**Kick-off: rail-mounted hydraulic forging manipulator, 1 t**

Small open-die forges still carry bars from furnace to hammer with a crane and a porter bar. They want one driver to fetch, hold, feed and turn the bar. We plan 20 machines a year.

**Work**
- Rated load 1,000 kg, with a load moment of 2 t m at the jaws; round bars of 80 to 350 mm.
- Jaw centre to reach 600 to 1,250 mm above the floor.
- Furnace, hammer and rack stand all round, so it must slew without ever unwinding, at 1.5 r/min or more. The bar must turn endlessly too, at 15 r/min.
- Fine placing: 50 mm sideways each way.
- Under a blow the loaded tongs must give 35 mm downward and 40 mm lengthwise, and come back.

**Site**
- Track: 43 kg/m rail, 2,236 mm gauge, 7.5 m long, with 6.5 m between the end stops' faces. Travel at least 2.5 m, at 30 m/min.
- The tail must slew within 3.1 m of the slew axis.
- Complete with rails, no more than 11 t, for the customers' cranes.
- Supply 400 V three-phase, pump motor 18.5 kW; oil at 10 MPa.
- Scale, radiant heat and shock, two shifts a day.

**Safety**
- The driver sits at least 1.8 m from the jaws and sees them.
- If the current fails, the bar stays gripped and up, and the machine stands still.

**Cost**
Works cost below €150,000.

**Making**
We are a general heavy-machine builder. In house we have welding, machining, gear cutting, grinding, sheet work, thermal cutting, sawing and painting. Nearby suppliers offer iron, steel and light-metal casting, forging, heat treatment, plating, rubber and plastics moulding, spring making and all the usual hydraulic and electrical catalogue goods.

The designer's answer:

**Where the tonne hangs**

The load moment puts the bar's centre 2 m ahead of the jaws. The jaws themselves need about 1.2 m of tongs in front of the first support, so 9.81 kN acts 3.2 m out: 31 kN m. This moment, more than the weight, decides the layout.

A slide on a mast is the obvious lift. Guided over 600 mm, it would put 31/0.6 = 52 kN on each guide roller, in falling scale. I hang a long carrier from two points 1,685 mm apart instead. The load then pulls 28 kN down at the front and pushes 19 kN up at the rear, all on pins.

Two rockers on four columns carry these points. Their arms are 450 mm long and tie bars join their tops, so both ends rise together. Two 100/50 cylinders pull the rear tails, 315 mm long, and swing the arms from 43° down to 17° up. That lifts the level carrier by 450 × (sin 43° + sin 17°) = 438 mm, which is too little alone for the jaw heights asked. Two more 100/50 cylinders at the rear tilt the carrier from 19° down to 7° up. Together they bring the jaws from about 460 to 1,420 mm. Each tilt cylinder can push 78 kN at 10 MPa, against some 9 kN from the load.

The lift must not tip the machine. I estimate that the rated load needs 4 MPa, and that the rear wheels would leave the rails at 6.2 MPa. So the lift has its own relief at 4.8 MPa, and its load-holding valves yield at 5.8 MPa.

**Turning without unwinding**

Looped hoses would wind up, so the deck turns on a slewing ring around a rotary union. If the pump stood on the carriage, the oil for nearly every circuit would have to cross that union. On the deck, only the two lines of the travel motor cross it, with slip rings for power and signals. The tank and pump set go at the tail and serve as counterweight, which saves dead iron under the 11 t limit. The tail's corner sweeps 2.78 m.

The slew drive gives 9 kN m. The load at 4.3 m is 19 t m² of inertia; with the machine I assume 35. Reaching 2 r/min in 1.5 s then takes 4.9 kN m.

Travel of 2.5 m leaves 4 m for the carriage and its stopping room. Mine is 3.42 m long, with a 2,850 mm wheelbase. Each side beam is a pair of channels with the wheels between them. The near wheels guide; the far ones are 26 mm wider, for errors of track and frame. Only the rear axle is driven. I estimate that a 3 s ramp asks 2.6 kN and that the wheels pass 3.4 kN at a friction of 0.15. Switches slow the carriage before the end, and buffers back them up.

**Letting the hammer push back**

The front hanger holds two coil springs of 30 mm wire. At 376 N/mm each, compressed by 62 mm, they hold 47 kN; another 40 mm takes them to 77 kN. The hung load is about 45 kN, so the yoke should stay on its stop until a blow comes. Lengthwise, two cylinders fed at 2.5 MPa yield 50 mm each way against accumulators.

For side placing, each cross pin carries a hollow through-rod, and a short cylinder slides 60 mm each way on it, with the carrier below. Each gives 10 kN at 2.5 MPa; friction of 0.15 under 45 kN takes 6.8 kN. Moved against each other, they swing the tongs by 4°. They carry the load as well as move it, so we make them ourselves.

**Gripping while turning**

A 280 mm piston pulls 547 kN. A fixed cylinder would need a thrust bearing for all of that, turning. I screw the cylinder to the spindle's tail, so the force closes inside the rotating parts and only oil passes a swivel. Levers of 155 and 325 mm turn half the pull into about 130 kN at each jaw. The jaws take bars from 60 to 420 mm, which leaves room for scale and upset ends. At a friction of 0.4, I estimate that they hold 24 kN m on a 200 mm bar, against 19.6 kN m.

The spindle runs in taper roller bearings of 160 and 140 mm bore. At its front shoulder the load alone gives 31 kN m / 352,000 mm³ = 88 MPa. The motor's 1,150 N m through 24 : 72 teeth makes about 3.3 kN m after losses, enough for a tonne 0.34 m off the axis.

Bare, these two gears would draw in a hand, so 3 mm sheet encloses them, 4 mm off their teeth: a pan below and a hood above, both bolted to the carrier's sides. The motor's plate closes the hood's back. At the lowest lift, shifted fully aside and under a blow, the pan clears the deck's opening by some 10 mm. For fresh grease it comes off downward, on four bolts.

**Twenty a year, mostly from plate**

Dies or a large fabrication fixture can't be paid back at this volume. Frames are cut plate and sawn sections, welded: S235 where stiffness or shape decides, S355 where stress does. The cost aim settles three things:

- Lift, tilt and buffer cylinders, drives and valves are catalogue units.
- The slewing ring lies in 5 mm of chocking resin on both sides, so neither wide weldment needs a large mill.
- The driver steers by eye with proportional levers; no axis has an encoder.

The yoke, tong arms and jaws are sand-cast steel, because pockets, teeth and thick-to-thin changes would cost many welds. They need draft and machining stock on the bosses. Pins are turned 42CrMo4, hardened and ground. Most of our linkage eyes have greased bronze bushes, the tong arms and links graphite-plugged ones, and the jaws swivel dry on steel. Wheels, gears and spindle are 42CrMo4 too.

Hoses run from the valve bank along the deck and reach the carrier in free loops. The trailing cable lands on an arm at the carriage's rear. The cab stands beside the columns, with the levers before the front window.

**Building and servicing it**

The wheel boxes are welded and bored while still small enough for the mill, then joined into the carriage. The ring is bedded, bolted and dowelled, and the deck goes on. Rockers arrive with their bearing blocks and are bolted to the columns. The carrier is built on a bench, slid in between the rear guides and pinned; the tongs follow on a bolted flange and can come off again there, once the pull rod is released. Shims at the pins take up the welding errors. Grease nipples serve the linkage, and two hatches open the tank for cleaning.

**Against the brief**

- Rated load and moment: missed on thin bars. With the jaws over and under an 80 mm bar, a friction of 0.4 holds 60 kN × 0.27 m = 16 kN m, and 19.6 only from about 126 mm. This needs more pull or jaw pins farther apart, or the customers' word on a smaller moment, not yet asked. The rest is to be tested, above all the grip on the smallest and largest bars.
- Bars 80 to 350 mm: met, 60 to 420.
- Jaw height: met, about 460 to 1,420 mm against 600 to 1,250, but below about 830 mm only with the tongs tilted down.
- Slew and bar rotation: met by pump flow, 2 and 20 r/min against 1.5 and 15, both endless. At 10 MPa they take some 11 and 43 l/min before losses, of 95.
- Side placing: the travel is there, 60 mm each way against 50; the push of 10 kN against some 6.8 kN of friction is to be tested under load.
- Give under a blow: there are 50 mm lengthwise and 40 mm downward against 40 and 35, but the springs' preload exceeds the hung load by under 2 kN; the return is to be tested both ways. Before that, spring tolerance, tilt and friction have to be set against this margin; longer springs may be needed.
- Track and travel: met, 3.08 m between the buffers and 2.78 m between the halt switches, at up to 35 m/min, against 2.5 m and 30 m/min. Traction is to be tested, as slewing unloads either axle; the rear one's least load must be worked out first.
- Tail: met, 2.78 m against 3.1.
- Mass: estimated at 8.5 to 9.5 t with rails and without oil, against 11 t; to be weighed.
- Supply: to be tested. 95 l/min at 10 MPa is 15.8 kW, and a pump efficiency of 86% makes that 18.4 kW at the motor, of 18.5; a poorer pump needs a smaller ring. Travel and rotation at full speed together ask 97 l/min, so they slow a little.
- Driver: distance met, about 2.0 m at the nearest against 1.8, from the middle of the seat to the middle of the jaws; the view over the levers and through the front window is to be tested.
- Power failure: load-holding valves keep the bar up, and a check valve with an accumulator keeps the grip; how long it outlasts the swivel's leakage has yet to be calculated. Travel and slew have spring brakes. Rotation is held by its valves alone, and as oil always seeps through the motor, an off-centre bar will creep round. I count this as a miss: the motor needs a spring brake for at least its own 1,150 N m, held open while the current is on. That costs one more hose to the carrier, and a valve that drains it when the current fails. The brake's room on the motor, where three hoses leave at the back, and the new hose's loop are still to be worked out.
- Scale, heat, shock and two shifts a day: to be tested in service.
- Cost: not costed; parts and hours must be totalled against €150,000 before release. Catalogue units, resin beds and steering by eye serve it.

One weak spot can't stay. The steps between 4.8, 5.8 and 6.2 MPa on the lift are narrow, so claws on the carriage must hook under the rails' heads to stop it from tipping, from outside, as the switch flags lie inside; they and the rails' anchors have to be sized for that. On the far rail a fixed claw won't do: the head overhangs its web by 28 mm, and the wheels may stand 14 mm off to either side, so the claw would rub on the web or miss the head. How it follows that rail, the pull on each claw and the hold of the customers' floors are still to be worked out. Until then I count the safety against tipping as a miss.

The model that follows still lacks these, and each holds up its release:

- rail claws
- rotation brake
- full grip on bars under 126 mm

design.py (build123d, millimetres) builds the pieces and their assembly, and ends with product, the parts list, where each made piece names the folder of its shop programs. Part 1 of 6:

FILE: design.py
"""Rail-bound slewing forging manipulator, frame type: 1 t at 2 t m, 10 MPa.

The deck lies along x with the tongs toward -x and the cab toward +y; the origin is on the floor under the slew axis."""

import functools
import math
from collections import defaultdict

from build123d import *


# Stock plate, and wall of sections
T3, T5, T6, T10, T13, T16, T19 = 3.04, 4.76, 6.35, 9.53, 12.7, 15.88, 19.05
T25, T38, T51, T76, T102, T152 = 25.4, 38.1, 50.8, 76.2, 101.6, 152.4
WALL, BOX_WALL, LIGHT_WALL, PIPE_WALL = 9.525, 7.938, 4.763, 3.175
SIDES = (-1, 1)  # near, far

# Fits and threads
RUN = 0.08  # a running shaft is this much under its bore
PRESS = 0.08  # a pressed shaft is this much over its bore
SLIP = 0.04  # a keyed shaft is this much under its hub
TIGHT = 0.04  # a bearing ring that is pressed has this much interference
SNUG = 0.02  # and a keyed wheel, or a ring of a spherical bearing, this much
FIT_UP = 1.6  # the widest gap where raw tube is welded into a cut hole, or onto a plug
BACKLASH = 0.06  # of the module, taken off each gear's teeth
PITCH = {6: 1, 8: 1.25, 10: 1.5, 12: 1.75, 13.2: 1.337, 16: 2, 20: 2.5, 21: 1.814, 24: 3}
CLEAR = {6: 6.6, 8: 9, 10: 11, 12: 13.5, 16: 17.5, 20: 22, 24: 25}
PORT, SMALL_PORT = 21, 13.2  # oil ports, G 1/2 and G 1/4
DRAFT, CAST_FILLET = 1.2, 5  # of the steel castings
EDGE_BREAK = 0.3  # ground onto the cut edges that a hand meets
CLAMP_HOLE = 8.5  # two of them hold a wide plate on the mill's table
KEYS = {50: (14, 9, 100, 5.5, 3.8), 65: (18, 11, 125, 7, 4.4), 135: (14, 5, 80, 5.5, 0), 150: (36, 20, 63, 12, 8.4)}  # by shaft: width, height, length, depth in shaft and hub; DIN 6885, but 135 takes a tab washer
SPLINES, PINION_BORE, SPLINE_D, SPLINE_W, SPLINE_PLAY = 8, 52, 60, 10, 0.12  # ISO 14, centred on the bore: 50 MPa on the flanks under the slew brake
DOWEL, SMALL_DOWEL, DIMPLE = 16, 8, (12.5, 4)  # dowel holes are reamed through both pieces at assembly; a set screw enters a dimple in its pin

# Track: 43 kg/m rail
GAUGE, TRACK_ANGLE = 2236, 41
RAIL_H, RAIL_HEAD, RAIL_FOOT, RAIL_WEB, RAIL_LENGTH, FISH_Z = 140, 70, 114, 14.5, 7500, 62
TRACK_MID, TRACK_L = 550, 6500  # between the buffers' faces
BUFFER_PAD, BUFFER_BODY, BUFFER_BOLTS = 125, (250, 110), (175, 325)  # two pads stop the loaded machine from full speed, 1.7 kJ, with 25 kN each
CREEP_RUN, HALT_RUN = 1000, 150  # so far from a buffer the travel is ramped down to a fifth, which takes 840, and then stopped, which takes 35
FLAG_Z, FLAG_L, FLAG_BOLTS, FLAG_GAP, CREEP_SWITCH = 95, CREEP_RUN + 30, (-400, 0, 400), 12, -185  # the switch from the middle of the carriage

# Carriage, measured along the rails from the slew axis
WHEEL_D, WHEEL_FLANGE, WHEEL_TREAD, WHEEL_HUB, WHEEL_BORE = 290, 330, 72, 150, 65
WHEEL_FLOAT = 26  # the near wheels guide, with 2 of play between their flanges; the far ones are so much wider, for the errors of track and frame
AXLE_Z, AXLES = RAIL_H + WHEEL_D / 2, (-830, 2020)
BEAM_Z, BEAM_H, BEAM_W, CHANNEL_W = 203, 254, 410, 76.2
BEAM_MID, BEAM_TOP, WEB = BEAM_Z + BEAM_H / 2, BEAM_Z + BEAM_H, BEAM_W / 2 - CHANNEL_W
BLOCK_L, STUB_L, COVER_L, RIB_DEPTH = 310, 120, 565, 90
BEAM_ENDS = (AXLES[0] - BLOCK_L / 2 - STUB_L - T10, AXLES[1] + BLOCK_L / 2 + STUB_L + T10)
COVERS = (BEAM_ENDS[0], 270, BEAM_ENDS[1] - COVER_L)
OUTER_RIBS, GUARD_AT, GUARD_H, CABLE_ARM_AT, CABLE_ARM_L = (-365, 380, 1125), (-750, 1250), 45, (2200, -1315), 750
CROSS_W, CROSS_BEAMS, STRINGER_V = 177.8, (-641, 641, 1790), 500
INNER_RIBS = [u + s * (CROSS_W - BOX_WALL) / 2 for u in CROSS_BEAMS for s in SIDES][1:-1]  # one carries each wall of a cross beam on to the channel's web; the outermost walls meet wheel blocks
CROSS_L = GAUGE - BEAM_W
WHEEL_BEARING = (55, 100, 22.75, 21, 18)  # 30211: bore, outside, width in all, of the cone, of the cup
CAP_D, CAP_T, CAP_SPIGOT, CAP_CIRCLE = 164, 12, 15.5, 135
CAGE_ROOM = (88, 5)  # in each cap, for the cage and the grease
SHIM = 1.52  # its gauge is chosen at assembly for 0.05 to 0.15 of end play
CONE_BACK = BEAM_W / 2 + SHIM - CAP_SPIGOT - WHEEL_BEARING[2]
SHAFT_D, AXLE_END, COUPLING_L = 50, 470, 224
SHAFT_L = GAUGE / 2 - AXLE_END - 2
DRIVE_FACE, DRIVE_BOLTS = CROSS_BEAMS[2] + CROSS_W / 2 + T25, (270, 100)

# Slewing ring and its drive
SEAT_Z, GROUT = BEAM_TOP + T25, 5  # each ring is bedded in resin, which takes up the waves of the welded plate
RING_Z, RING_H, RING_STEP = SEAT_Z + GROUT, 72, 4
RING_TOP = RING_Z + RING_H + RING_STEP
RING_MODULE, RING_TEETH, SLEW_TEETH = 6, 187, 28
RING_OUTER_CIRCLE, RING_INNER_CIRCLE, RING_BOLTS, RACE_D = 1010, 820, 20, 920
GREASE_ANGLES, GREASE_HOLE, EXTENSION_L = (54, 126, 234, 306), 14, 55  # the race is greased from the deck, through ports between the inner ring's bolts
SLEW_R, SLEW_ANGLE = RING_MODULE * (RING_TEETH + SLEW_TEETH) / 2, -81.5
SLEW_X, SLEW_Y = SLEW_R * math.cos(math.radians(SLEW_ANGLE)), SLEW_R * math.sin(math.radians(SLEW_ANGLE))
BOSS_D, BOSS_H, BOSS_BORE, BOSS_CIRCLE, BOSS_SCREWS = 220, 67, 140, 190, 12
PINION_Z, GEAR_W = RING_Z + 5, 70
UNION_CIRCLE, UNION_ARM, UNION_TOP, EYE_H = 224, 175, 155, 22

# Deck
DECK_Z = RING_TOP + GROUT + T25 + T13
DECK_X, DECK_Y = (-980, 1330), 660
WALK_X, WALK_Y, SKIRT_H = (-665, 800), 1000, 70
TROUGH_L = 1920
GEAR_WELL_X, GEAR_WELL = -735, (320, 400)  # the spindle gear dips into it at the bottom of the lift
GIRDER_W, GIRDER_H, GIRDER_X, GIRDER_GAP = 203.2, 88.9, (-960, DECK_X[1]), (SLEW_X - 205, SLEW_X + 205)
GIRDER_WALL = T19  # with the deck plate, the far girder has 91 MPa under the tie bars' couple at the rated load
GIRDER_MID, GIRDER_TOP, WING_L = DECK_Z + GIRDER_H / 2, DECK_Z + GIRDER_H, GIRDER_GAP[1] - GIRDER_WALL - SLEW_X - BOSS_D / 2
CROSS_GIRDERS, GUSSET_X, INNER_GUSSETS, SMALL_BOX = (-490, 520), 330, (-150, 620), 101.6
SWITCH_AT, SWITCH_BOLTS, FEELER_H = (900, 365), 70, 135  # it stops the carrier's tail 40 over the cross girder
FRONT_X, REAR_X, COLUMN_Y = -705, 1000, 540
COLUMN_L, COLUMN_W, COLUMN_TOP, FOOT_L, FOOT_H = 210, 200, 2155, 540, 46
COLUMN_Z = GIRDER_TOP + T38
COLUMN_H, FLARE = COLUMN_TOP - T25 - COLUMN_Z, (FOOT_L - COLUMN_L) / 2
COLUMN_WEB_H = FOOT_H + FLARE + 100
INNER_Y = COLUMN_Y - COLUMN_W / 2
GUIDE_X, GUIDE_L, GUIDES = 992, 304.8, ((1425, 395), (850, 250))  # foot and height of the upper and the lower guide
WAY_X, WAY_L, WAY_Z, CAP_W = 974, 254, 800, 135  # a way is welded across the two guides of each column
WAY_Y, GUIDE_TOP = INNER_Y - GIRDER_H - T51, sum(GUIDES[0])
LIFT_BRACKET_Y, BUFFER_BRACKET_Y = 308, 330  # their inner edges

# Shelf and power unit
SHELF_X, SHELF_Z, ROOT_BOX, SHELF_TIE_X = (1300, 2700), 795, (127, 203.2), 1780
TANK_X, TANK_W, TANK_TOP = (1740, 2690), 1080, 1540
TANK_L, TANK_H = TANK_X[1] - TANK_X[0], TANK_TOP - T13 - SHELF_Z - T5
MOTOR_X, MOTOR_Y = 2283, 110  # the shaft's shoulder
MOTOR_H, MOTOR_D, MOTOR_L, MOTOR_FEET, MOTOR_C = 180, 340, 590, (279, 241), 121  # IEC 180M
BANK_AT, BANK_BOLTS, BANK = (1815, 360), (104, 840), (60, 880, 310)  # it leaves the motor's terminal box free
BANK_ROWS, BANK_PITCH, BANK_BAR, BANK_END = (75, 175, 275), 265, 70, 40
BANK_VALVES = [(column * BANK_PITCH - 20, BANK_ROWS[row]) for column, rows in ((-1, (0, 2, 1)), (0, (2, 1, 0)), (1, (0, 1, 2))) for row in rows]  # y and z of each section
BANK_LEDGE = (140, 810)  # the lid runs on under its far end
FILTER_AT, FILTER_CIRCLE, COOLER_AT, COOLER_BOLTS, FILLER_AT, SUCTION_AT = (2075, 400), 150, (2590, 300), (130, 300), (1850, -340), (2440, 440)
TANK_PORT = (-350, TANK_H / 2 - 28)  # the drain line enters at the top of one end; the other end is turned over for the drain plug
SUCTION_D, SUCTION_Z, STRAINER = 50.8, (SHELF_Z + 310, TANK_TOP + 30), (100, 180, 30)
HATCH_XS, HATCH_Z, HATCH_D, HATCH_RIM, HATCH_CIRCLE, HATCH_BOLTS, GASKET_T = (2014, 2486), SHELF_Z + 215, 300, 380, 340, 12, 2.5  # one to each side of the baffle
ACCUMULATOR_AT, ACCUMULATOR_CIRCLE = (1245, 570, 1850), 200
BUFFER_BLOCK_AT, BUFFER_BLOCK, BUFFER_BLOCK_SCREWS, BOTTLE_PITCH = (FRONT_X + 15, 2070), (190, 80, 70), (60, 50), 120  # two accumulators point inward from it, over each buffer cylinder
BUFFER_HOSE_XS, FILL_LINE_XS, BUFFER_HOSE_BOWS = (0, -75), (50, 80), (130, 140)  # the ports in its underside, from its middle, and how far the two hoses bow to the rear
COLUMN_VALVE_AT, COLUMN_VALVE, COLUMN_VALVE_BOLTS = (-690, 1210), (196.65, 76, 275), (160, 235)
DECK_VALVE_AT, DECK_VALVE, DECK_VALVE_BOLTS = (-525, -910), (101.4, 190.3, 265), 235
HOSE_CLAMP_X, LOW_CLAMPS, HIGH_CLAMPS, CLAMP_RISE, HOSE = 1015, (1508, 1406), (2035, 1965), 23, 22

# Cab
CAB_X, CAB_Y, CAB_TOP = (-1052, 410), (700, 1720), 2783
FLOOR_X, FLOOR_Z, OUTRIGGERS, POST_Y = (-1190, 920), GIRDER_TOP + SMALL_BOX + T6, (-360, 200, 660), 860
CAB_L, CAB_W, CAB_H, CAB_MID = CAB_X[1] - CAB_X[0], CAB_Y[1] - CAB_Y[0], CAB_TOP - T3 - FLOOR_Z, sum(CAB_Y) / 2
WINDOWS, WINDOW_TOP, WINDOW_R = ((-985, -545, 1765), (-415, 313, 1800)), 2578, 130  # from, to, sill
SEAT_X, CONSOLE_X, DRIVER_Y, STAND_BOLTS = -420, -840, 1310, 260  # the levers are 620 from the backrest, and the jaws are seen through the front window
STEP_X, STEP_W, STEP_FOLD, HANDLE_Z = 470, 250, ((245, 340, 245), (90, 90), T6, 8), 1450
CABINET_AT, CABINET, CABINET_BOLTS = (670, 875), (460, 280, 975), (380, 330)
DOOR_W, DOOR_SILL, CAB_HOLE, CAB_HOLE_D = 840, 60, (425, 40), 22  # in the back wall

# Rockers and hangers
PIVOT_Z, POSE = 2342, 4.5  # the forward arms hang POSE under level
ARM, UPRIGHT, TAIL, HUB_R = 450, 460, 315, 110
TUBE_D, TUBE_L, JOURNAL_D, JOURNAL_END = 177.8, 976, 80, 580
BLOCK_W, BLOCK_BOLTS, BLOCK_RIBS = 150, 140, 76
ROCKER_BEARING, BLOCK_THROAT = (JOURNAL_D, 120, 55, 45, 105), 106  # GE 80 ES: bore, outside, width of the inner and of the outer ring, sphere
BLOCK_SEAT = (T76 + ROCKER_BEARING[3]) / 2
CRANK_Y, FORK = 370, 52
PIN_D, BIG_PIN_D, BUSH_WALL, BUSH_FLANGE, SPLIT_PIN = 50, 60, 5, 4, 8
FORK_PLAY, PIN_SHIM = 1, T3  # on each side in a welded fork; the shim under each pin's washer is chosen at assembly, from none to twice as thick, for the 3 that a weldment strays
SEAT, BIG_SEAT = PIN_D + 2 * BUSH_WALL, BIG_PIN_D + 2 * BUSH_WALL  # H7 for the bushes
TIE_H, TIE_EYE = 101.6, 110
FRONT_ARM_Y = 170
HANGER_Y = FRONT_ARM_Y + T38 + BUSH_FLANGE + 0.4 + PIN_SHIM
HANGER_W, HANGER_L, HANGER_OPEN, HANGER_DROP = 190, 755, 170, 925
NECK_D, NECK_H = 110, 28
SPRING_OD, SPRING_WIRE, SPRING_COILS, SPRING_FITTED, SPRING_FREE, SPRING_TRAVEL = 160, 30, 10, 480, 542, 40
SPRING_Y = 128  # two springs give 47 to 77 kN; carrier, tongs and rated load hang 45 kN on them
ROD_THREAD, ROD_PITCH, NUT_H, GUIDE_PLAY = 48, 3, 38, 0.6
SHANK_D, SHANK_HEAD, SHANK_FILLET, FILLET_ROOM = 80, (110, 16), 4, (90, 5)  # the spring rod: 83 MPa in bending at the rated load, fully shifted and pushed aside
SHANK_SEAT = SHANK_D + 2 * BUSH_WALL
YOKE_W, YOKE_Y, YOKE_CHEEK, YOKE_STOCK, YOKE_SPOT = 125, 171, 70, 3, 84  # the seats of bushes, spacers and the rod's head are spot-faced
YOKE_DROP = HANGER_DROP - HANGER_L - BUSH_FLANGE - NECK_H - T51
LIFT_FOOT, LIFT_IN, LIFT_OUT = (1281, 1322), 118, 190
TILT_Y, TILT_BLOCK, TILT_IN, TILT_OUT, TILT_LINK, TRUNNION_CIRCLE = 208.2, 84, 400, 345, 115, 124
BUFFER_FOOT, BUFFER_Y, BUFFER_TRAVEL, BUFFER_LUG = (-695, 1350), 385, 50, 67
TILT_THREAD, TILT_SOCKET, TONGUE_T, TONGUE_TOP = (42, 2), (66, 52), 36, 56
LINK_HALF, LINK_DROP, LINK_HEEL = 48, 66, 24  # the heel is round, as the carrier rises behind it when it tilts
BUFFER_EYE_R, BUFFER_EYE_L, BUFFER_STUD = 66, 62, (24, 28)

# Side-shift cylinders: each has a hollow rod on a cross pin, and its barrel carries the carrier
SHIFT, SHIFT_BORE, SHIFT_ROD, SHIFT_PISTON = 60, 100, 70, 26
SHIFT_W, SHIFT_BEVEL, SHIFT_PORT_AT = 127, 37, (12, 71)  # the bevels pass under the spring rod's head as the carrier tilts
GLAND_L, GLAND_COLLAR, GLAND_THREAD = 32, (122, 3), (105, 2, 13)
GLAND_RING, GLAND_SEAL, GLAND_WIPER, PISTON_SEAL = (95, 3), (SHIFT_ROD, 80, 7), (SHIFT_ROD, 78, 5), (89, SHIFT_BORE, 4)
GLAND_RING_Z, GLAND_SEAL_Z = 24, 7.5  # from the gland's outer face
SHIFT_END, SHIFT_ROD_END = SHIFT + SHIFT_PISTON / 2 + GLAND_L, YOKE_Y - BUSH_FLANGE - 0.4

# Carrier, measured back along the spindle from the front cross arm
SLOPE, ROLL = 4.65, -14
FRONT_RISE, REAR_S, REAR_RISE = 280, 1685, 160  # the cross arms over the spindle
CARRIER_Y, CARRIER_H, CARRIER_END, SIDE_BOLT_Z = 230, 172, REAR_S + 120, 46
FRONT_BOLTS, REAR_HOUSING_S, SWIVEL_S, REAR_BOLTS = (-25, 55), 726, 1045, (REAR_S - 28, REAR_S + 28)
FRONT_PAD, PAD_L, RUB_PAD = (-55, 250), 113, (268, 318)
REAR_DOWELS, PLATE_DOWEL_Z = (-30, 30), 28  # the housings are lined up on a mandrel, and then dowelled
KING_D, KING_BORE, KING_PAD, KING_FLANGE, KING_CIRCLE, BRIDGE_SCREWS = 80, 90, 82, 3, 50, (110, 300)
BRIDGE_T, BRIDGE_SINK = 32, (33, 12)  # faced on both sides, as it sets the king pin's end play
BRIDGE_DROP = KING_PAD + 0.2 + KING_FLANGE + BRIDGE_T
FRONT_BEARING, REAR_BEARING = (160, 240, 51, 51, 38), (140, 210, 45, 45, 34)  # 32032 and 32028
FRONT_SEAT, REAR_SEAT, SEAL_W, SLEEVE_D, SLEEVE_L = 90, 72, 15, 180, 32
NECK, NOSE_S, TAIL_S, SPINDLE_BORE, SPINDLE_THREAD, NOSE_CIRCLE = 180, -110, 834, 95.25, 135, 136
NOSE_PILOT, SHOULDER_R, GEAR_SEAT, GEAR_CHAMFER = (168, 8), 2.5, 150, 2
SHOULDER_S = -T152 / 2 + FRONT_SEAT - FRONT_BEARING[2]
REAR_CONE_S = REAR_HOUSING_S + T102 / 2 - REAR_SEAT + REAR_BEARING[2]
MODULE, GEAR_TEETH, PINION_TEETH, GEAR_S, MOTOR_PLATE_S, MOTOR_CIRCLE = 6, 72, 24, 285, 375, 216
MOTOR_RISE, MOTOR_SPIGOT = MODULE * (GEAR_TEETH + PINION_TEETH) / 2, 100
GUARD_S, GUARD_PLAY, GUARD_BOLTS = (GEAR_S - 7, GEAR_S + GEAR_W + 7, MOTOR_PLATE_S - 1), 4, (297, 343)  # the gears' guard: its front, the pan's back and the hood's back
GUARD_BEND, GUARD_W, GUARD_BORE = (217, 6), 224, (166, 92)  # bends over the carrier's sides, half width between them, and openings for the spindle and the pinion's keeper

# Clamp cylinder, which turns with the spindle
CLAMP_S, CLAMP_L, CLAMP_D, CLAMP_FLOOR, ROD_JOINT_S = 808, 208, 312, 42, 215
CLAMP_BORE, CLAMP_ROD, FEED_D, FEED_BORE, FEED_L = 280, 90, 25, 18, 120  # 547 kN on the rod, 131 kN at each jaw; the oil that closes comes through the rod's hollow tail
FLOOR_FILLET, SOCKET_RELIEF = 6, (139, 7, 4)  # the relief behind the barrel's thread for the spindle: diameter, width and fillet
PISTON_RIM, PISTON_HUB, PISTON_RECESS, PISTON_SEAT, PISTON_THREAD = 38, (130, 62), (112, 12), (120, 32), (125, 2, 12)
HEAD_FILLET, SEAT_FILLET = 6, 3  # under the rod's head, and in its seat in the piston
COVER_LAND, COVER_BACK, COVER_THREAD = 264, (140, 234), (285, 2, 12)
CLAMP_ROD_SEAL, CLAMP_PISTON_SEAL, ROD_SEAL_Z = (CLAMP_ROD, 100, 7), (259, CLAMP_BORE, 8), 31
COVER_RING, SEAT_RING, FEED_RING = (275, 3), (115, 3), (21.5, 2)
SWIVEL_WEB, SWIVEL_STEM, SWIVEL_PORTS, SWIVEL_ARM = (3, 41), (80, 90), (35, 72), 90  # the web of its block from the block's bolts; stem and ports from the web
PULL_D, PULL_THREAD, PULL_PITCH, PULL_THREAD_L, PULL_WAIST, PULL_FLATS = 85, 64, 4, 75, 44, (80, 50)
ROD_HOLE, STRETCH_L, GUIDE_BUSH = PULL_THREAD + 1, 100, (PULL_D, 100, 80)

# Guide frame, measured from the rear cross arm, on which its two horns hang behind the clevises. Its shoes take the side force of the carrier's tail into the columns' ways,
# while the clevises float on the arm
FRAME_S, FRAME_L, FRAME_EYE, FRAME_WINDOW = 145, 600, 45, 250
FRAME_HEAD, FRAME_TONGUE = (110, 200, 280), (92, 160)  # front, shoulder and back of the head; tip and width of the tongue
FRAME_Z, FRAME_WEB_Z, LIP_PLAY = CARRIER_H / 2 - REAR_RISE + 2, -REAR_RISE - 25, 0.8
SHOE, SHOE_PLAY, SHOE_SEAT = (400, 100, 20), 0.8, 7  # VDI 3357
SHOE_S, FRAME_Y = FRAME_L - SHOE[0] / 2, WAY_Y - SHOE_PLAY - SHOE[2] - T3 - T25
HORN_Y = SHIFT_ROD_END + 0.6

# Tongs
FLANGE_S, FLANGE_D, FLANGE_T, FLANGE_CIRCLE, RECESS = -232, 450, 42, 400, (220, 8)
HOUSING_S, HOUSING_Z, ROOT_Y = FLANGE_S - T38, 141, 118
PIVOT_S, PIVOT_Y, SIDE_ANGLE, SIDE_L = -892, 220, 16.2, 545
TONG_ARM, LEVER, LINK, CROSSHEAD_Y, CROSSHEAD = 325, 155, 400, 77, (127, 107.95, 254)  # lever, link and crosshead
TONG_BUSH, TONG_PLAY = (BIG_PIN_D, 75, 35), 0.8  # the play lies on each side of an arm, a link or a jaw, for scale and heat
TONG_SEAT = TONG_BUSH[1] - TIGHT
ARM_Z = HOUSING_Z - TONG_PLAY - T3 - T38
LINK_Z = ARM_Z - TONG_PLAY - T38
ARM_R, ARM_KNEE, TIP_R, LEVER_R = 90, (175, 25), 62, 62
ARM_BOSSES, PIN_BOSS, ARM_BOSS_H, ARM_STOCK = ((0, 136), (-TONG_ARM, 116)), 84, 2, 3  # the seats of thrust washers, jaw pin, links and jaw
ARM_NOSE, ARM_HOLLOW, ARM_WALL = (58, 12, 45), (180, 193, 120), 30  # the nose from the jaw's pin, the hollow from the pivot
LUG_FILLET = 15  # at the root of the lever's two lugs, in the links' pocket
ARM_SCREW_ANGLE = 190  # the set screws stand on the side of the lever's eye that the links' pull leaves unloaded
JAW_H, JAW_TONGUE, JAW_HUB = 250, 130, 50  # the tongue over its bosses
# At a friction of 0.4, before their teeth bite, the jaws hold a 200 bar with 24 kN m over and under it, and with 37 kN m at its sides; 2 t m is 19.6.
JAW_ROOT, JAW_VEE, JAW_DEPTH, JAW_SWIVEL, BARS = 90, 30, 25, 21, (60, 420)  # a vee of 120 degrees
JAW_TEETH, JAW_PITCH, JAW_CREST, JAW_LEAD = 6, 50, 10, (45, 25)
PAYLOAD, LOAD_ARM = 1000, 2000  # kg, and from the jaws to its centre
JAW_BORE = BIG_PIN_D + 0.2  # room for heat and scale
ARM_POSE = -17.5  # nearly shut


def on(origin, z=(0, 0, 1), x=(1, 0, 0)):
    return Plane(origin, x_dir=x, z_dir=z).location


def side(x, y, z):
    """A plate that stands along the deck; its thickness runs toward -y."""
    return on((x, y, z), (0, -1, 0))


def both(inner, thickness):
    """Where the near and the far plate of a pair stand."""
    return -inner, inner + thickness


def outward(s, x, y, z):
    """On the near or far side, with its z pointing away from the middle and its y up."""
    return on((x, s * y, z), (0, s, 0), (-s, 0, 0))


def inward(s, x, y, z):
    return on((x, s * y, z), (0, -s, 0), (s, 0, 0))


def across(x, y, z):
    """A plate that stands across the deck, or a section that lies along it."""
    return on((x, y, z), (1, 0, 0), (0, 1, 0))


def axial(s, way=1, rise=0):
    """On the spindle's axis, with its z pointing back (1) or forward (-1) and its x up."""
    return on((s, 0, rise), (way, 0, 0), (0, 0, 1))


def toward(a, b):
    """At a, with its z toward b and its y across the deck."""
    way = (b - a).normalized()
    return on(a, way, (way.Z, 0, -way.X))


def ring(d, count, start=0.5):
    return [Rot(0, 0, 360 / count * (k + start)) * Pos(d / 2, 0, 0) for k in range(count)]


def corners(length, width):
    return [Pos(a * length / 2, b * width / 2, 0) for a in SIDES for b in SIDES]


def meshed(line, turned, teeth, pinion_teeth):
    """The turn of a pinion on the given line of centres that puts it in mesh with a wheel which is turned so far."""
    return line + 180 + ((line - turned) * teeth / 360 % 1 + 0.5) * 360 / pinion_teeth


def lever_pin(angle):
    return Vector(PIVOT_S + LEVER * -math.sin(math.radians(angle)), PIVOT_Y - LEVER * math.cos(math.radians(angle)))


def crosshead_s(angle):
    return lever_pin(angle).X + math.sqrt(LINK**2 - (lever_pin(angle).Y - CROSSHEAD_Y) ** 2)


def vee_root(bar):
    """From the axis to the root of a vee that holds the bar: a thin one lies on its flanks, a thick one on its lips."""
    contact = min(math.radians(JAW_VEE), math.asin(min(1, 2 * JAW_DEPTH / math.tan(math.radians(JAW_VEE)) / bar)))
    return bar / 2 * (math.cos(contact) + math.sin(contact) * math.tan(math.radians(JAW_VEE)))


def arm_angle(root):
    return math.degrees(math.asin((root + JAW_ROOT - PIVOT_Y) / TONG_ARM))


def stroke_at(root):
    return round(crosshead_s(arm_angle(root)) - crosshead_s(ARM_POSE), 1)


# Frames of the links, as they stand
TRACK = Rot(0, 0, TRACK_ANGLE)
BEAMS = [TRACK * Pos(0, s * GAUGE / 2, 0) for s in SIDES]
RAILS, RUNNERS = ([TRACK * Pos(u, 0, 0) * Rot(0, 0, turn) * Pos(0, -GAUGE / 2, 0) for turn in (0, 180)] for u in (TRACK_MID, sum(AXLES) / 2))  # the middle of each rail and side beam; y points inboard
WHEELS = [beam * Pos(u, 0, AXLE_Z) for u in AXLES for beam in BEAMS]
SLEW_DRIVE = Pos(SLEW_X, SLEW_Y, DECK_Z + BOSS_H)
SLEW_PINION = SLEW_DRIVE * Pos(0, 0, PINION_Z - DECK_Z - BOSS_H) * Rot(0, 0, meshed(SLEW_ANGLE, TRACK_ANGLE, RING_TEETH, SLEW_TEETH))
COLUMNS = [Pos(x, s * COLUMN_Y, 0) for x in (FRONT_X, REAR_X) for s in SIDES]
BLOCKS = [outward(s, x, COLUMN_Y - T76 / 2, PIVOT_Z) for x in (FRONT_X, REAR_X) for s in SIDES]
FRONT, REAR = ROCKERS = [Pos(x, 0, PIVOT_Z) * Rot(0, -POSE, 0) for x in (FRONT_X, REAR_X)]
TOPS = [(rocker * Pos(0, 0, UPRIGHT)).position for rocker in ROCKERS]
HANGER_PIN, TRUNNION, TAIL_PIN = (FRONT * Pos(-ARM, 0, 0)).position, (REAR * Pos(-ARM, 0, 0)).position, (REAR * Pos(TAIL, 0, 0)).position
HANGER = Pos(HANGER_PIN)
YOKE = HANGER * Pos(0, 0, -HANGER_DROP)
FRONT_CROSS = YOKE * Rot(0, -SLOPE, 0)
CARRIER = FRONT_CROSS * Pos(0, 0, -FRONT_RISE)
REAR_CROSS = CARRIER * Pos(REAR_S, 0, REAR_RISE)
CROSSES = [FRONT_CROSS, REAR_CROSS]
SPINDLE = CARRIER * Rot(ROLL, 0, 0)
PINION = CARRIER * axial(GEAR_S, 1, MOTOR_RISE) * Rot(0, 0, meshed(0, ROLL, GEAR_TEETH, PINION_TEETH))
LIFT_PIN, BUFFER_PIN = (Vector(x, 0, z) for x, z in (LIFT_FOOT, BUFFER_FOOT))
LIFT_L, TILT_L, BUFFER_L = (TAIL_PIN - LIFT_PIN).length, (TRUNNION - REAR_CROSS.position).length, (YOKE.position - BUFFER_PIN).length
LIFTS = [Pos(0, s * CRANK_Y, 0) * toward(LIFT_PIN, TAIL_PIN) for s in SIDES]
TILTS = [Pos(0, s * TILT_Y, 0) * toward(REAR_CROSS.position, TRUNNION) * Pos(0, 0, TILT_L) for s in SIDES]
BUFFERS = [Pos(0, s * BUFFER_Y, 0) * toward(BUFFER_PIN, YOKE.position) for s in SIDES]
TILT_LINKS = [tilt * Pos(0, 0, -TILT_L) for tilt in TILTS]
HALVES = [SPINDLE, SPINDLE * Rot(180, 0, 0)]  # the far and the near half of the tongs
ARMS = [half * Pos(PIVOT_S, PIVOT_Y, 0) * Rot(0, 0, -ARM_POSE) for half in HALVES]
JAWS = [arm * Pos(-TONG_ARM, 0, 0) * Rot(0, 0, ARM_POSE) for arm in ARMS]
CROSSHEAD_S = crosshead_s(ARM_POSE)
LINKS = [half * on(lever_pin(ARM_POSE), x=Vector(CROSSHEAD_S, CROSSHEAD_Y) - lever_pin(ARM_POSE)) for half in HALVES]
SHUT_ROOT, OPEN_ROOT = JAW_DEPTH + 1, vee_root(BARS[1]) + 10  # the piston has 4 to spare on the thinnest bar
GRIP_SHUT, GRIP_OPEN = stroke_at(SHUT_ROOT), stroke_at(OPEN_ROOT)
COLUMN_MANIFOLD = side(COLUMN_VALVE_AT[0], -COLUMN_Y - COLUMN_W / 2 - T19, COLUMN_VALVE_AT[1]) * on((0, -COLUMN_VALVE[2] / 2, COLUMN_VALVE[1] / 2), (0, 1, 0))
DECK_MANIFOLD = across(DECK_VALVE_AT[0] - DECK_VALVE[2] / 2, DECK_VALVE_AT[1], DECK_Z + DECK_VALVE[1] / 2)
PUMP_SET = on((MOTOR_X, MOTOR_Y, TANK_TOP + T10 + MOTOR_H), (0, 1, 0), (-1, 0, 0))

# Oil ports and valve faces, in their pieces' coordinates; z points out
LIFT_TOP, TILT_ENDS = LIFT_L - 245, (-220, 800)
LIFT_PORTS = [on((75, 0, z), (1, 0, 0), (0, 0, 1)) for z in (LIFT_TOP - 72, 90)]
TILT_PORTS = [on((80, 0, z), (1, 0, 0), (0, 0, -1)) for z in (TILT_ENDS[1] - 25, TILT_ENDS[0] + 70)]
SLEW_PORTS = [on((x, -75, z), (0, -1, 0), way) for x, z, way in ((-22, 315, (-0.87, 0, -0.5)), (24, 295, (-0.6, 0, -0.8)))]
BUFFER_PORTS = [across(85, 0, z) for z in (0, 45)]  # over the foot's pin, where the hoses move least
TURN_PORTS = [*(Pos(30, s * 40, 360) for s in SIDES[::-1]), on((-20, 0, 360), x=(0, 1, 0))]  # two lines and the drain
SHIFT_PORTS = [across(SHIFT_W / 2, SHIFT_PORT_AT[0], -s * SHIFT_PORT_AT[1]) for s in SIDES]
COLUMN_PORTS = [on((x, 0, z), (0, 0, way)) for z, way in ((COLUMN_VALVE[2], 1), (0, -1)) for x in (-42, 42)]
DECK_PORTS = [on((x, 52, z), (0, 0, way)) for z, way in ((DECK_VALVE[2], 1), (0, -1)) for x in (-24, 24)]
COLUMN_SLABS = [on((0, -COLUMN_VALVE[1] / 2, 80), (0, -1, 0))]
COLUMN_SIDES = [on((s * COLUMN_VALVE[0] / 2, 0, z), (s, 0, 0), (0, 0, 1)) for z in (60, 190) for s in SIDES]
DECK_SLABS = [on((-DECK_VALVE[0] / 2, -8, z), (-1, 0, 0), (0, 0, 1)) for z in (80, 195)]
DECK_TOP = on((0, DECK_VALVE[1] / 2, 160), (0, 1, 0), (0, 0, 1))
DECK_RISERS = [(face, x, along) for face in DECK_SLABS for x, along in ((-24, -8), (24, 12))]  # one under each gallery at each relief valve
DECK_PLUGS = [on((x, -DECK_VALVE[1] / 2, face.position.Z + along), (0, -1, 0)) for face, x, along in DECK_RISERS]
SLAB_SCREWS, COVER_SCREWS, TOP_SCREWS = corners(76, 110), [Pos(x, y, 0) for x in (-25, 25) for y in (-40, 0, 40)], corners(90, 60)


def piece(make):
    """Builds a piece once, and labels it with its function's name."""

    @functools.cache
    @functools.wraps(make)
    def labelled():
        part = make()
        part.label = make.__name__[5:].replace("_", " ").capitalize()
        return part

    return labelled


def outline(*circles):
    """The face that a belt encloses, laid anticlockwise round circles (x, y, r); r is left off at a corner, and negative in a hollow."""
    circles = [(Vector(*c[:2]), c[2] if len(c) > 2 else 0) for c in circles]
    pairs = list(zip(circles, circles[1:] + circles[:1]))
    heads = [math.atan2((b - a).Y, (b - a).X) + math.asin((ra - rb) / (b - a).length) for (a, ra), (b, rb) in pairs]
    rim = lambda centre, r, head: centre + Vector(math.sin(head), -math.cos(head)) * r
    edges = []
    for k, ((a, ra), (b, rb)) in enumerate(pairs):
        if ra:
            turn = (heads[k] - heads[k - 1]) % math.tau - math.tau * (ra < 0)
            edges.append(Edge.make_three_point_arc(*(rim(a, ra, heads[k - 1] + turn * part) for part in (0, 0.5, 1))))
        edges.append(Edge.make_line(rim(a, ra, heads[k]), rim(b, rb, heads[k])))
    return Face(Wire(edges))


def mirrored(*right):
    """An outline that is the same left and right, from the points of its right half, bottom first."""
    return outline(*right, *[(-p[0], *p[1:]) for p in right[::-1] if p[0]])


def section(*points):
    """Half the section of a turned piece, from (diameter, z); a third number rounds that corner."""
    face = Face(Wire.make_polygon([(d / 2, 0, z) for d, z, *_ in points]))
    for d, z, radius in (point for point in points if len(point) > 2):
        face = face.fillet_2d(radius, face.vertices().sort_by_distance((d / 2, 0, z))[:1])
    return face


def strip(legs, angles, thickness, radius):
    """The edge of a folded strip: straight legs from the origin along x, with a bend after each."""
    at, head, under, over = Vector(), 0, [], []
    for leg, angle in zip(legs, [*angles, 0]):
        way, up = Vector(1, 0, 0).rotate(Axis.Y, -head), Vector(0, 0, 1).rotate(Axis.Y, -head)
        centre = at + way * leg + up * (radius + thickness if angle > 0 else -radius)
        for edges, start in ((under, at), (over, at + up * thickness)):
            edges.append(Edge.make_line(start, start + way * leg))
            if angle:
                edges.append(Edge.make_three_point_arc(*(centre + (start + way * leg - centre).rotate(Axis.Y, -angle * part) for part in (0, 0.5, 1))))
        at, head = under[-1] @ 1, head + angle
    return Face(Wire([*under, *over, Edge.make_line(under[0] @ 0, over[0] @ 0), Edge.make_line(under[-1] @ 1, over[-1] @ 1)]))


def teeth(module, count):
    """Involute teeth of 20 degrees, the first along x, with the root fillets that a hob leaves."""
    pitch, pressure, nose = module * count / 2, math.radians(20), 0.2 * module
    base, tip, sunk, thick = pitch * math.cos(pressure), pitch + module, 1.25 * module - nose, module * (math.pi / 2 - BACKLASH) / 2
    involute = lambda angle: math.tan(angle) - angle
    flank = lambda r: (r, thick / pitch + involute(pressure) - involute(math.acos(base / r)))

    def fillet_at(degrees):
        angle = math.radians(degrees)
        x, y = pitch - sunk - nose * math.cos(angle), sunk * math.tan(angle) + nose * math.sin(angle)
        return math.hypot(x, y), (thick + sunk * (math.tan(pressure) + math.tan(angle)) + nose / math.cos(pressure)) / pitch - math.atan2(y, x)

    root, arcs = [fillet_at(degrees) for degrees in ((0, 45, 70) if count > 60 else (0, 25, 48, 62, 70))], 1 if count > 60 else 2
    line = root + [flank(root[-1][0] + (tip - root[-1][0]) * (k / arcs / 2) ** 1.3) for k in range(1, 2 * arcs + 1)]
    tooth = [(r, -angle) for r, angle in line] + [(tip, 0)] + line[::-1] + [(root[0][0], math.pi / count)]
    points = [Vector(r, 0).rotate(Axis.Z, math.degrees(angle) + 360 * k / count) for k in range(count) for r, angle in tooth]
    return Face(Wire([Edge.make_three_point_arc(*(points[n % len(points)] for n in range(k, k + 3))) for k in range(0, len(points), 2)]))


def slab(x0, x1, y0, y1, z0, z1):
    return Solid.make_box(x1 - x0, y1 - y0, z1 - z0, Plane((x0, y0, z0)))


def drum(d, start, end):
    """A cylinder between two heights on the z axis, or between two points."""
    start, end = (Vector(p) if isinstance(p, tuple) else Vector(0, 0, p) for p in (start, end))
    return Solid.make_cylinder(d / 2, (end - start).length, Plane(start, z_dir=end - start))


def tapped(d, depth, drilled=None):
    """A blind tapped hole down from z = 0, with the rest of its tap drill."""
    core = round(d - PITCH[d], 1) if d - PITCH[d] <= 13 else round(2 * (d - PITCH[d])) / 2
    drilled = drilled or depth + 2.5 * PITCH[d]
    return Solid.revolve(section((0, 0), (0, -drilled - 0.3 * core), (core, -drilled), (core, -depth), (d, -depth), (d, 0)), 360, Axis.Z)


def drilled(d, depth):
    """A blind hole down from z = 0, with the drill's point."""
    return Solid.revolve(section((0, 0), (0, -depth - 0.3 * d), (d, -depth), (d, 0)), 360, Axis.Z)


def nipple_at(x, radius, thickness, angle=0):
    """On the rim of a plate, half way up, at the given angle round the bore at x."""
    return Pos(x, 0, thickness / 2) * Rot(0, 0, angle) * across(radius, 0, 0)


def grease_way(at, depth):
    return at * tapped(6, 8, depth)


def keyseat(d, at):
    """The closed keyway of a shaft along z, on its +x side."""
    width, _, length, depth, _ = KEYS[d]
    return Solid.extrude(on((d / 2 - depth, 0, at), (1, 0, 0), (0, 0, 1)) * outline((-(length - width) / 2, 0, width / 2), ((length - width) / 2, 0, width / 2)), (depth + 1, 0, 0))


def keyway(d, low, high):
    """The keyway through a hub."""
    width, *_, depth = KEYS[d]
    return slab(0, d / 2 + depth, -width / 2, width / 2, low, high)


def key_at(d, at):
    return on((d / 2 - KEYS[d][3], 0, at), (1, 0, 0), (0, 0, 1))


def plate(length, width, thickness, holes=(), d=0):
    with BuildPart() as flat:
        with BuildSketch():
            Rectangle(length, width)
        extrude(amount=thickness)
        if holes:
            with Locations(*holes):
                Hole(d / 2)
    return flat.part


def broken(flat):
    """The plate with the edges of its outline and its windows broken."""
    rims = [wire for face in flat.faces().filter_by(Plane.XY) for wire in face.wires() if len(wire.edges()) > 2]
    with BuildPart() as dressed:
        add(flat.chamfer(EDGE_BREAK, None, [edge for wire in rims for edge in wire.edges()]))
    return dressed.part


def drafted(face, reach):
    """A casting's body, which narrows to both sides of its parting."""
    half = Solid.extrude_taper(face, face.normal_at() * reach, DRAFT)
    return half + half.mirror(Plane(face))


def eased(body, axis, radius=CAST_FILLET):
    """With the rims of its two end faces rounded."""
    ends = body.faces().sort_by(axis)
    return body.fillet(radius, [*ends[0].edges(), *ends[-1].edges()])


def washer(outside, bore, thickness):
    with BuildPart() as disc:
        with BuildSketch():
            Circle(outside / 2)
            Circle(bore / 2, mode=Mode.SUBTRACT)
        extrude(amount=thickness)
    return disc.part


def box_tube(width, height, wall, length):
    with BuildPart() as tube:
        with BuildSketch():
            RectangleRounded(width, height, wall + 2)
            RectangleRounded(width - 2 * wall, height - 2 * wall, 2, mode=Mode.SUBTRACT)
        extrude(amount=length)
    return tube.part


def channel(length):
    with BuildPart() as bar:
        extrude(mirrored((BEAM_H / 2, 0), (BEAM_H / 2, CHANNEL_W), (BEAM_H / 2 - WALL, CHANNEL_W), (BEAM_H / 2 - WALL, WALL)), length)
    return bar.part


def angle_bar(leg, wall, length):
    with BuildPart() as bar:
        extrude(outline((0, 0), (leg, 0), (leg, wall), (wall, wall), (wall, leg), (0, leg)), length)
    return bar.part


def gusset(length, height, thickness, land=8):
    with BuildPart() as rib:
        extrude(outline((0, 0), (length, 0), (length, land), (land, height), (0, height)), thickness)
    return rib.part


def bush(shaft, seat, length, flange=0, flange_d=0, fed=False):
    """A bronze bush that is pressed in along +z up to its flange, which closes its bore by the interference; a fed one has a grease hole toward +x."""
    bore, outside = shaft + PRESS, seat + PRESS
    rim = [(flange_d, -flange), (flange_d, 0), (outside, 0)] if flange else [(outside - 1, 0), (outside, 0.5)]
    with BuildPart() as sleeve:
        revolve(section((bore, 0.8 - flange), (bore + 1.6, -flange), *rim, (outside, length - 1.5), (outside - 1.6, length), (bore + 1.6, length), (bore, length - 0.8)), Axis.Z)
        if fed:
            add(drum(4, (0, 0, length / 2), (seat, 0, length / 2)), mode=Mode.SUBTRACT)
    return sleeve.part


def split_pin_at(grip):
    return grip + PIN_SHIM + T10 + SPLIT_PIN / 2


def headed_pin(d, grip):
    """Its head lies under z = 0; a shim, a washer and a split pin follow the grip."""
    end = split_pin_at(grip) + 15
    with BuildPart() as pin:
        revolve(section((0, -10), (d + 18, -10), (d + 20, -9), (d + 20, 0), (d - RUN, 0), (d - RUN, end - 2), (d - 4, end), (0, end)), Axis.Z)
        add(drum(SPLIT_PIN, (0, -d, split_pin_at(grip)), (0, d, split_pin_at(grip))), mode=Mode.SUBTRACT)
    return pin.part


def dimpled_pin(d, length, heights):
    """Set screws enter the dimples on its +y side."""
    with BuildPart() as pin:
        revolve(section((0, 0), (d - 4, 0), (d - RUN, 2), (d - RUN, length - 2), (d - 4, length), (0, length)), Axis.Z)
        add([drum(DIMPLE[0], (0, d / 2 - DIMPLE[1], z), (0, d, z)) for z in heights], mode=Mode.SUBTRACT)
    return pin.part


# Carriage


@piece
def make_side_channel():
    return channel(AXLES[1] - AXLES[0] - BLOCK_L)


@piece
def make_channel_stub():
    return channel(STUB_L)


WHEEL_BLOCK_CLAMPS = [(s * 72, 0) for s in SIDES]


@piece
def make_wheel_block():
    with BuildPart() as block:
        with BuildSketch():
            with Locations((0, BEAM_MID - AXLE_Z)):
                Rectangle(BLOCK_L, BEAM_H)
        extrude(amount=T76)
        with Locations((0, 0, T76)):
            CounterBoreHole(WHEEL_BEARING[1] / 2 - 4, WHEEL_BEARING[1] / 2, BEAM_W / 2 - CONE_BACK + 4)  # H7 for the cup
            with Locations(*ring(CAP_CIRCLE, 4)):
                add(tapped(12, 23), mode=Mode.SUBTRACT)
            with Locations(*WHEEL_BLOCK_CLAMPS):
                Hole(CLAMP_HOLE / 2)
    return block.part


@piece
def make_beam_end():
    return plate(BEAM_W, BEAM_H, T10)


@piece
def make_buffer_rib():
    return plate(RIB_DEPTH, 2 * WEB, T19)  # it backs the end plate where the buffer strikes


@piece
def make_beam_cover():
    return plate(COVER_L, BEAM_W, T10)


@piece
def make_beam_rib():
    return plate(CHANNEL_W - WALL, BEAM_H - 2 * WALL, T10)


SWITCH_HOLES = [Pos(0, s * SWITCH_BOLTS / 2, 0) for s in SIDES]


@piece
def make_switch_pad():
    return plate(60, SWITCH_BOLTS + 40, T16, SWITCH_HOLES, 10)


FLAG_RADIUS = 5
FLAG_FOLD = ((BEAM_W / 2 - RAIL_WEB / 2 - FLAG_RADIUS - T5, 48), (90,), T5, FLAG_RADIUS)
FLAG_MID = CREEP_SWITCH + (TRACK_L - BEAM_ENDS[1] + BEAM_ENDS[0]) / 2 - CREEP_RUN + FLAG_L / 2  # from the middle of its rail


@piece
def make_switch_flag():
    with BuildPart() as flag:  # bolted to the rail's web, it lies under the travel switches over the last metre of the travel
        extrude(strip(*FLAG_FOLD), FLAG_L / 2, both=True)
        add([drum(CLEAR[10], (0, y, FLAG_Z - FISH_Z), (BEAM_W, y, FLAG_Z - FISH_Z)) for y in FLAG_BOLTS], mode=Mode.SUBTRACT)
    return flag.part


@piece
def make_beam_guard():
    return plate(400, GUARD_H, T10)


@piece
def make_cable_arm():
    return angle_bar(50.8, T6, CABLE_ARM_L)


@piece
def make_cross_beam():
    return box_tube(CROSS_W, BEAM_H, BOX_WALL, CROSS_L)


@piece
def make_stringer():
    return box_tube(CROSS_W, BEAM_H, BOX_WALL, CROSS_BEAMS[1] - CROSS_BEAMS[0] - CROSS_W)


OUTER_DOWELS, INNER_DOWELS = ring(RING_OUTER_CIRCLE, 2, 0), ring(RING_INNER_CIRCLE, 2, 0)  # set when the slew pinion has its backlash

GREASE_PORTS = [Rot(0, 0, angle) * Pos(RING_INNER_CIRCLE / 2, 0, 0) for angle in GREASE_ANGLES]


def ring_plate(outside, bore, thickness, circle, hole, greased=False):
    """It takes the bolts and the two dowels of one ring."""
    with BuildPart() as disc:
        add(washer(outside, bore, thickness))
        with Locations(*ring(circle, RING_BOLTS)):
            Hole(hole / 2)
        with Locations(*ring(circle, 2, 0)):
            Hole(DOWEL / 2)
        if greased:
            with Locations(*GREASE_PORTS):
                Hole(GREASE_HOLE / 2)
    return disc.part


@piece
def make_ring_seat():
    with BuildPart() as seat:
        add(ring_plate(1180, 130, T25, RING_OUTER_CIRCLE, 20))
        with Locations(*ring(UNION_CIRCLE, 4, 0)):
            Hole(6)
    return seat.part


@piece
def make_drive_bracket():
    return plate(340, 170, T25, corners(*DRIVE_BOLTS), 16)


def flanged_wheel(width):
    hub, rim, tread = WHEEL_HUB / 2, 70, width / 2
    half = [(WHEEL_BORE, hub - 1), (WHEEL_BORE + 2, hub), (120, hub), (135, rim), (WHEEL_FLANGE - 4, rim), (WHEEL_FLANGE, rim - 2), (WHEEL_FLANGE, tread + 3.5), (WHEEL_D, tread)]
    with BuildPart() as wheel:
        revolve(section(*half, *[(d, -z) for d, z in half[::-1]]), Axis.Z)
        add(keyway(WHEEL_BORE, -hub, hub), mode=Mode.SUBTRACT)
    return wheel.part


@piece
def make_wheel():
    return flanged_wheel(WHEEL_TREAD)


@piece
def make_floating_wheel():
    return flanged_wheel(WHEEL_TREAD + WHEEL_FLOAT)


def axle(*inner_end):
    """Its z points outboard; the wheel is drawn on up to the collar, and a spacer keeps it there."""
    journal, end, seat = WHEEL_BEARING[0] + TIGHT, CONE_BACK + WHEEL_BEARING[3], WHEEL_BORE + SNUG
    with BuildPart() as shaft:
        revolve(section(*inner_end, (journal - 2, -end), (journal, 1 - end), (journal, -CONE_BACK), (WHEEL_BORE - 1, -CONE_BACK), (WHEEL_BORE - 1, -WHEEL_HUB / 2 - 3), (seat, -WHEEL_HUB / 2), (seat, WHEEL_HUB / 2),
                        (75, WHEEL_HUB / 2), (75, CONE_BACK - 3), (69, CONE_BACK), (journal, CONE_BACK), (journal, end - 1), (journal - 2, end), (0, end)), Axis.Z)
        add(keyseat(WHEEL_BORE, 0), mode=Mode.SUBTRACT)
    return shaft.part


@piece
def make_idle_axle():
    return axle((0, -CONE_BACK - WHEEL_BEARING[3]))


@piece
def make_wheel_spacer():
    return washer(76.2, 76.2 - 2 * LIGHT_WALL, CONE_BACK - WHEEL_HUB / 2 - 0.5)


END_KEY = 58  # from a shaft's end to the middle of its key


@piece
def make_drive_axle():
    with BuildPart() as shaft:
        add(axle((0, 1 - AXLE_END), (SHAFT_D - 3, 1 - AXLE_END), (SHAFT_D - SLIP, 2.5 - AXLE_END), (SHAFT_D - SLIP, -CONE_BACK - WHEEL_BEARING[3])))
        add(keyseat(SHAFT_D, END_KEY - AXLE_END), mode=Mode.SUBTRACT)
    return shaft.part


@piece
def make_drive_shaft():
    with BuildPart() as shaft:
        revolve(section((0, 0), (SHAFT_D - 3, 0), (SHAFT_D - SLIP, 1.5), (SHAFT_D - SLIP, SHAFT_L - 1.5), (SHAFT_D - 3, SHAFT_L), (0, SHAFT_L)), Axis.Z)
        add([keyseat(SHAFT_D, END_KEY), keyseat(SHAFT_D, SHAFT_L - END_KEY)], mode=Mode.SUBTRACT)
    return shaft.part


def bearing_cap(*middle):
    """Its spigot sets the cup; it stands on z = 0."""
    spigot = WHEEL_BEARING[1] - 0.1
    with BuildPart() as cap:
        revolve(section(*middle, (CAGE_ROOM[0], CAGE_ROOM[1] - CAP_SPIGOT), (CAGE_ROOM[0], -CAP_SPIGOT), (spigot - 2, -CAP_SPIGOT), (spigot, 1 - CAP_SPIGOT), (spigot, 0), (CAP_D, 0), (CAP_D, CAP_T - 2), (CAP_D - 4, CAP_T)), Axis.Z)
        with Locations(*ring(CAP_CIRCLE, 4)):
            Hole(CLEAR[12] / 2)
    return cap.part


@piece
def make_cap_shim():
    with BuildPart() as shim:
        add(washer(CAP_D, WHEEL_BEARING[1] + 1, SHIM))
        with Locations(*ring(CAP_CIRCLE, 4)):
            Hole(CLEAR[12] / 2)
    return shim.part


@piece
def make_bearing_cap():
    return bearing_cap((0, CAP_T), (0, CAGE_ROOM[1] - CAP_SPIGOT))


@piece
def make_seal_cap():
    return bearing_cap((74, CAP_T), (72, CAP_T - 1), (72, CAP_T - 9), (56, CAP_T - 9), (56, CAGE_ROOM[1] - CAP_SPIGOT))  # H8 for the lip seal


# Deck


@piece
def make_deck_plate():
    with BuildPart() as deck:
        extrude(outline((DECK_X[0], -DECK_Y), (WALK_X[0], -DECK_Y), (WALK_X[0], -WALK_Y), (WALK_X[1], -WALK_Y), (WALK_X[1], -DECK_Y), (DECK_X[1], -DECK_Y), (DECK_X[1], DECK_Y), (DECK_X[0], DECK_Y)), T13)
        Hole(135)
        with Locations(*ring(RING_INNER_CIRCLE, RING_BOLTS)):
            Hole(CLEAR[20] / 2)
        with Locations(*INNER_DOWELS):
            Hole(DOWEL / 2)
        with Locations(*GREASE_PORTS):
            Hole(GREASE_HOLE / 2)
        with Locations(*ring(RING_OUTER_CIRCLE, 2, 0.8)):
            Hole(30)  # the outer ring's bolts are tightened through these as the deck is slewed
        with Locations((SLEW_X, SLEW_Y)):
            Hole(BOSS_BORE / 2 + 5)
        with BuildSketch():
            with Locations((GEAR_WELL_X, 0)):
                RectangleRounded(*GEAR_WELL, 30)
        extrude(amount=T13, mode=Mode.SUBTRACT)
        with Locations(*[Pos(*SWITCH_AT, 0) * at for at in SWITCH_HOLES]):
            Hole(5)
        with Locations((UNION_ARM, 0), *[(DECK_VALVE_AT[0] + s * DECK_VALVE_BOLTS / 2, DECK_VALVE_AT[1]) for s in SIDES]):
            Hole(6)
    return broken(deck.part)


@piece
def make_ring_pad():
    return ring_plate(RING_INNER_CIRCLE + 130, RING_INNER_CIRCLE - 110, T25, RING_INNER_CIRCLE, CLEAR[20], greased=True)


@piece
def make_trough():
    return channel(TROUGH_L)


@piece
def make_front_trough():
    return channel((TROUGH_L - GEAR_WELL[1]) / 2)  # one on each side of the gear well


@piece
def make_skirt():
    return plate(WALK_X[1] - WALK_X[0], SKIRT_H, T6)


@piece
def make_skirt_return():
    return plate(WALK_Y - DECK_Y - T6, SKIRT_H, T6)


@piece
def make_far_girder():
    return box_tube(GIRDER_W, GIRDER_H, GIRDER_WALL, GIRDER_X[1] - GIRDER_X[0])


@piece
def make_front_girder():
    return box_tube(GIRDER_W, GIRDER_H, GIRDER_WALL, GIRDER_GAP[0] - GIRDER_X[0])


@piece
def make_rear_girder():
    return box_tube(GIRDER_W, GIRDER_H, GIRDER_WALL, GIRDER_X[1] - GIRDER_GAP[1])


@piece
def make_girder_end():
    return plate(GIRDER_W, GIRDER_H, GIRDER_WALL)


@piece
def make_girder_bridge():
    return plate(GIRDER_H, GIRDER_H, GIRDER_GAP[1] - GIRDER_GAP[0] - 2 * GIRDER_WALL)  # solid bar


@piece
def make_girder_strap():
    """Flat bar on the bridge and both girders, from column base to column base: 85 MPa at the rated load, and 76 at the bridge's cross welds."""
    return plate(GIRDER_H, T25, REAR_X - FRONT_X - FOOT_L)


@piece
def make_cross_bar():
    return plate(SMALL_BOX, T51, 2 * COLUMN_Y - GIRDER_W)  # flat bar, low enough for the rear housing at the bottom of the lift


@piece
def make_cross_girder():
    return box_tube(SMALL_BOX, GIRDER_H, T6, 2 * COLUMN_Y - GIRDER_W)


@piece
def make_deck_gusset():
    return gusset(90, 76, T10)


@piece
def make_drive_wing():
    return plate(WING_L, BOSS_H, GIRDER_WALL)


@piece
def make_drive_boss():
    with BuildPart() as boss:
        revolve(section((BOSS_BORE, 0), (BOSS_D, 0), (BOSS_D, BOSS_H - 1), (BOSS_D - 2, BOSS_H), (BOSS_BORE + 2, BOSS_H), (BOSS_BORE, BOSS_H - 1)), Axis.Z)
        with Locations(*[Pos(0, 0, BOSS_H) * at for at in ring(BOSS_CIRCLE, BOSS_SCREWS)]):
            add(tapped(12, 24), mode=Mode.SUBTRACT)
    return boss.part


SPLINE_REACH = SPLINE_D / 2 + 0.3


def pinion(module, count):
    with BuildPart() as gear:
        extrude(teeth(module, count), GEAR_W)
        Hole(PINION_BORE / 2)
        with PolarLocations(0, SPLINES):
            add(slab(0, SPLINE_REACH, -SPLINE_W / 2, SPLINE_W / 2, 0, GEAR_W), mode=Mode.SUBTRACT)
    return gear.part


@piece
def make_slew_pinion():
    return pinion(RING_MODULE, SLEW_TEETH)


@piece
def make_pinion_keeper():
    return washer(84, CLEAR[16], T10)


@piece
def make_column_base():
    return plate(FOOT_L, COLUMN_W, T38)


@piece
def make_column_face():
    with BuildPart() as face:
        extrude(mirrored((FOOT_L / 2, 0), (FOOT_L / 2, FOOT_H), (COLUMN_L / 2, FOOT_H + FLARE), (COLUMN_L / 2, COLUMN_H)), T10)
    return broken(face.part)


SIDE_RADIUS = 8
SETBACKS = [r * math.tan(math.radians(22.5)) for r in (SIDE_RADIUS, SIDE_RADIUS + T6)]
COLUMN_FOLD = ((COLUMN_H - FOOT_H - FLARE - SETBACKS[0], FLARE * math.sqrt(2) - sum(SETBACKS), FOOT_H - SETBACKS[1]), (45, -45), T6, SIDE_RADIUS)


@piece
def make_column_side():
    with BuildPart() as wall:
        extrude(strip(*COLUMN_FOLD), COLUMN_W / 2 - T10, both=True)
    return wall.part


@piece
def make_column_web():
    """It laps a side above the knee, and carries its force straight down to the base: 140 MPa at most beside the knee at the rated load."""
    return plate(COLUMN_W - 2 * T10, COLUMN_WEB_H, T13)


@piece
def make_column_cap():
    return plate(COLUMN_L, COLUMN_W, T25, corners(BLOCK_BOLTS, BLOCK_BOLTS), 16)


@piece
def make_lift_bracket():
    return plate(COLUMN_Y + COLUMN_W / 2 - LIFT_BRACKET_Y, 200, T38)


def lug(reach, foot, r):
    with BuildPart() as ear:
        extrude(outline((-reach, -foot), (0, 0, r), (-reach, foot)), T25)
        Hole(PIN_D / 2)
    return ear.part


@piece
def make_lift_lug():
    return lug(LIFT_FOOT[0] - REAR_X - COLUMN_L / 2 - T38, 70, 50)


@piece
def make_buffer_bracket():
    return plate(INNER_Y - BUFFER_BRACKET_Y, 160, T25)


LUG_TURN = Rot(0, 0, -30)
LUG_SCREW = LUG_TURN * on((0, 45, T25 / 2), (0, 1, 0))


@piece
def make_buffer_lug():
    with BuildPart() as ear:
        add(lug(BUFFER_LUG, 60, 45))
        add(LUG_SCREW * drum(12, 0, -45), mode=Mode.SUBTRACT)
    return ear.part


@piece
def make_upper_guide():
    return box_tube(GUIDE_L, GIRDER_H, T6, GUIDES[0][1])


@piece
def make_lower_guide():
    return box_tube(COLUMN_L - 6.8, GIRDER_H, T6, GUIDES[1][1])


@piece
def make_guide_way():
    return box_tube(WAY_L, T51, WALL, GUIDE_TOP - WAY_Z)  # the two are set parallel on a gauge bar and welded last; their faces stay bare


@piece
def make_guide_cap():
    return plate(GUIDE_L, CAP_W, T10, [Pos(0, SWITCH_AT[1] - INNER_Y + CAP_W / 2, 0) * at for at in SWITCH_HOLES], 10)  # the far one carries a limit switch


@piece
def make_accumulator_shelf():
    x, y = REAR_X + COLUMN_L / 2 - ACCUMULATOR_AT[0], COLUMN_Y - ACCUMULATOR_AT[1]
    with BuildPart() as shelf:
        extrude(outline((0, 0, 115), (x, y + COLUMN_W / 2 - T10), (x, y - COLUMN_W / 2 + T10 + 10)), T13)
        with Locations(*ring(ACCUMULATOR_CIRCLE, 4)):
            Hole(5)
    return shelf.part
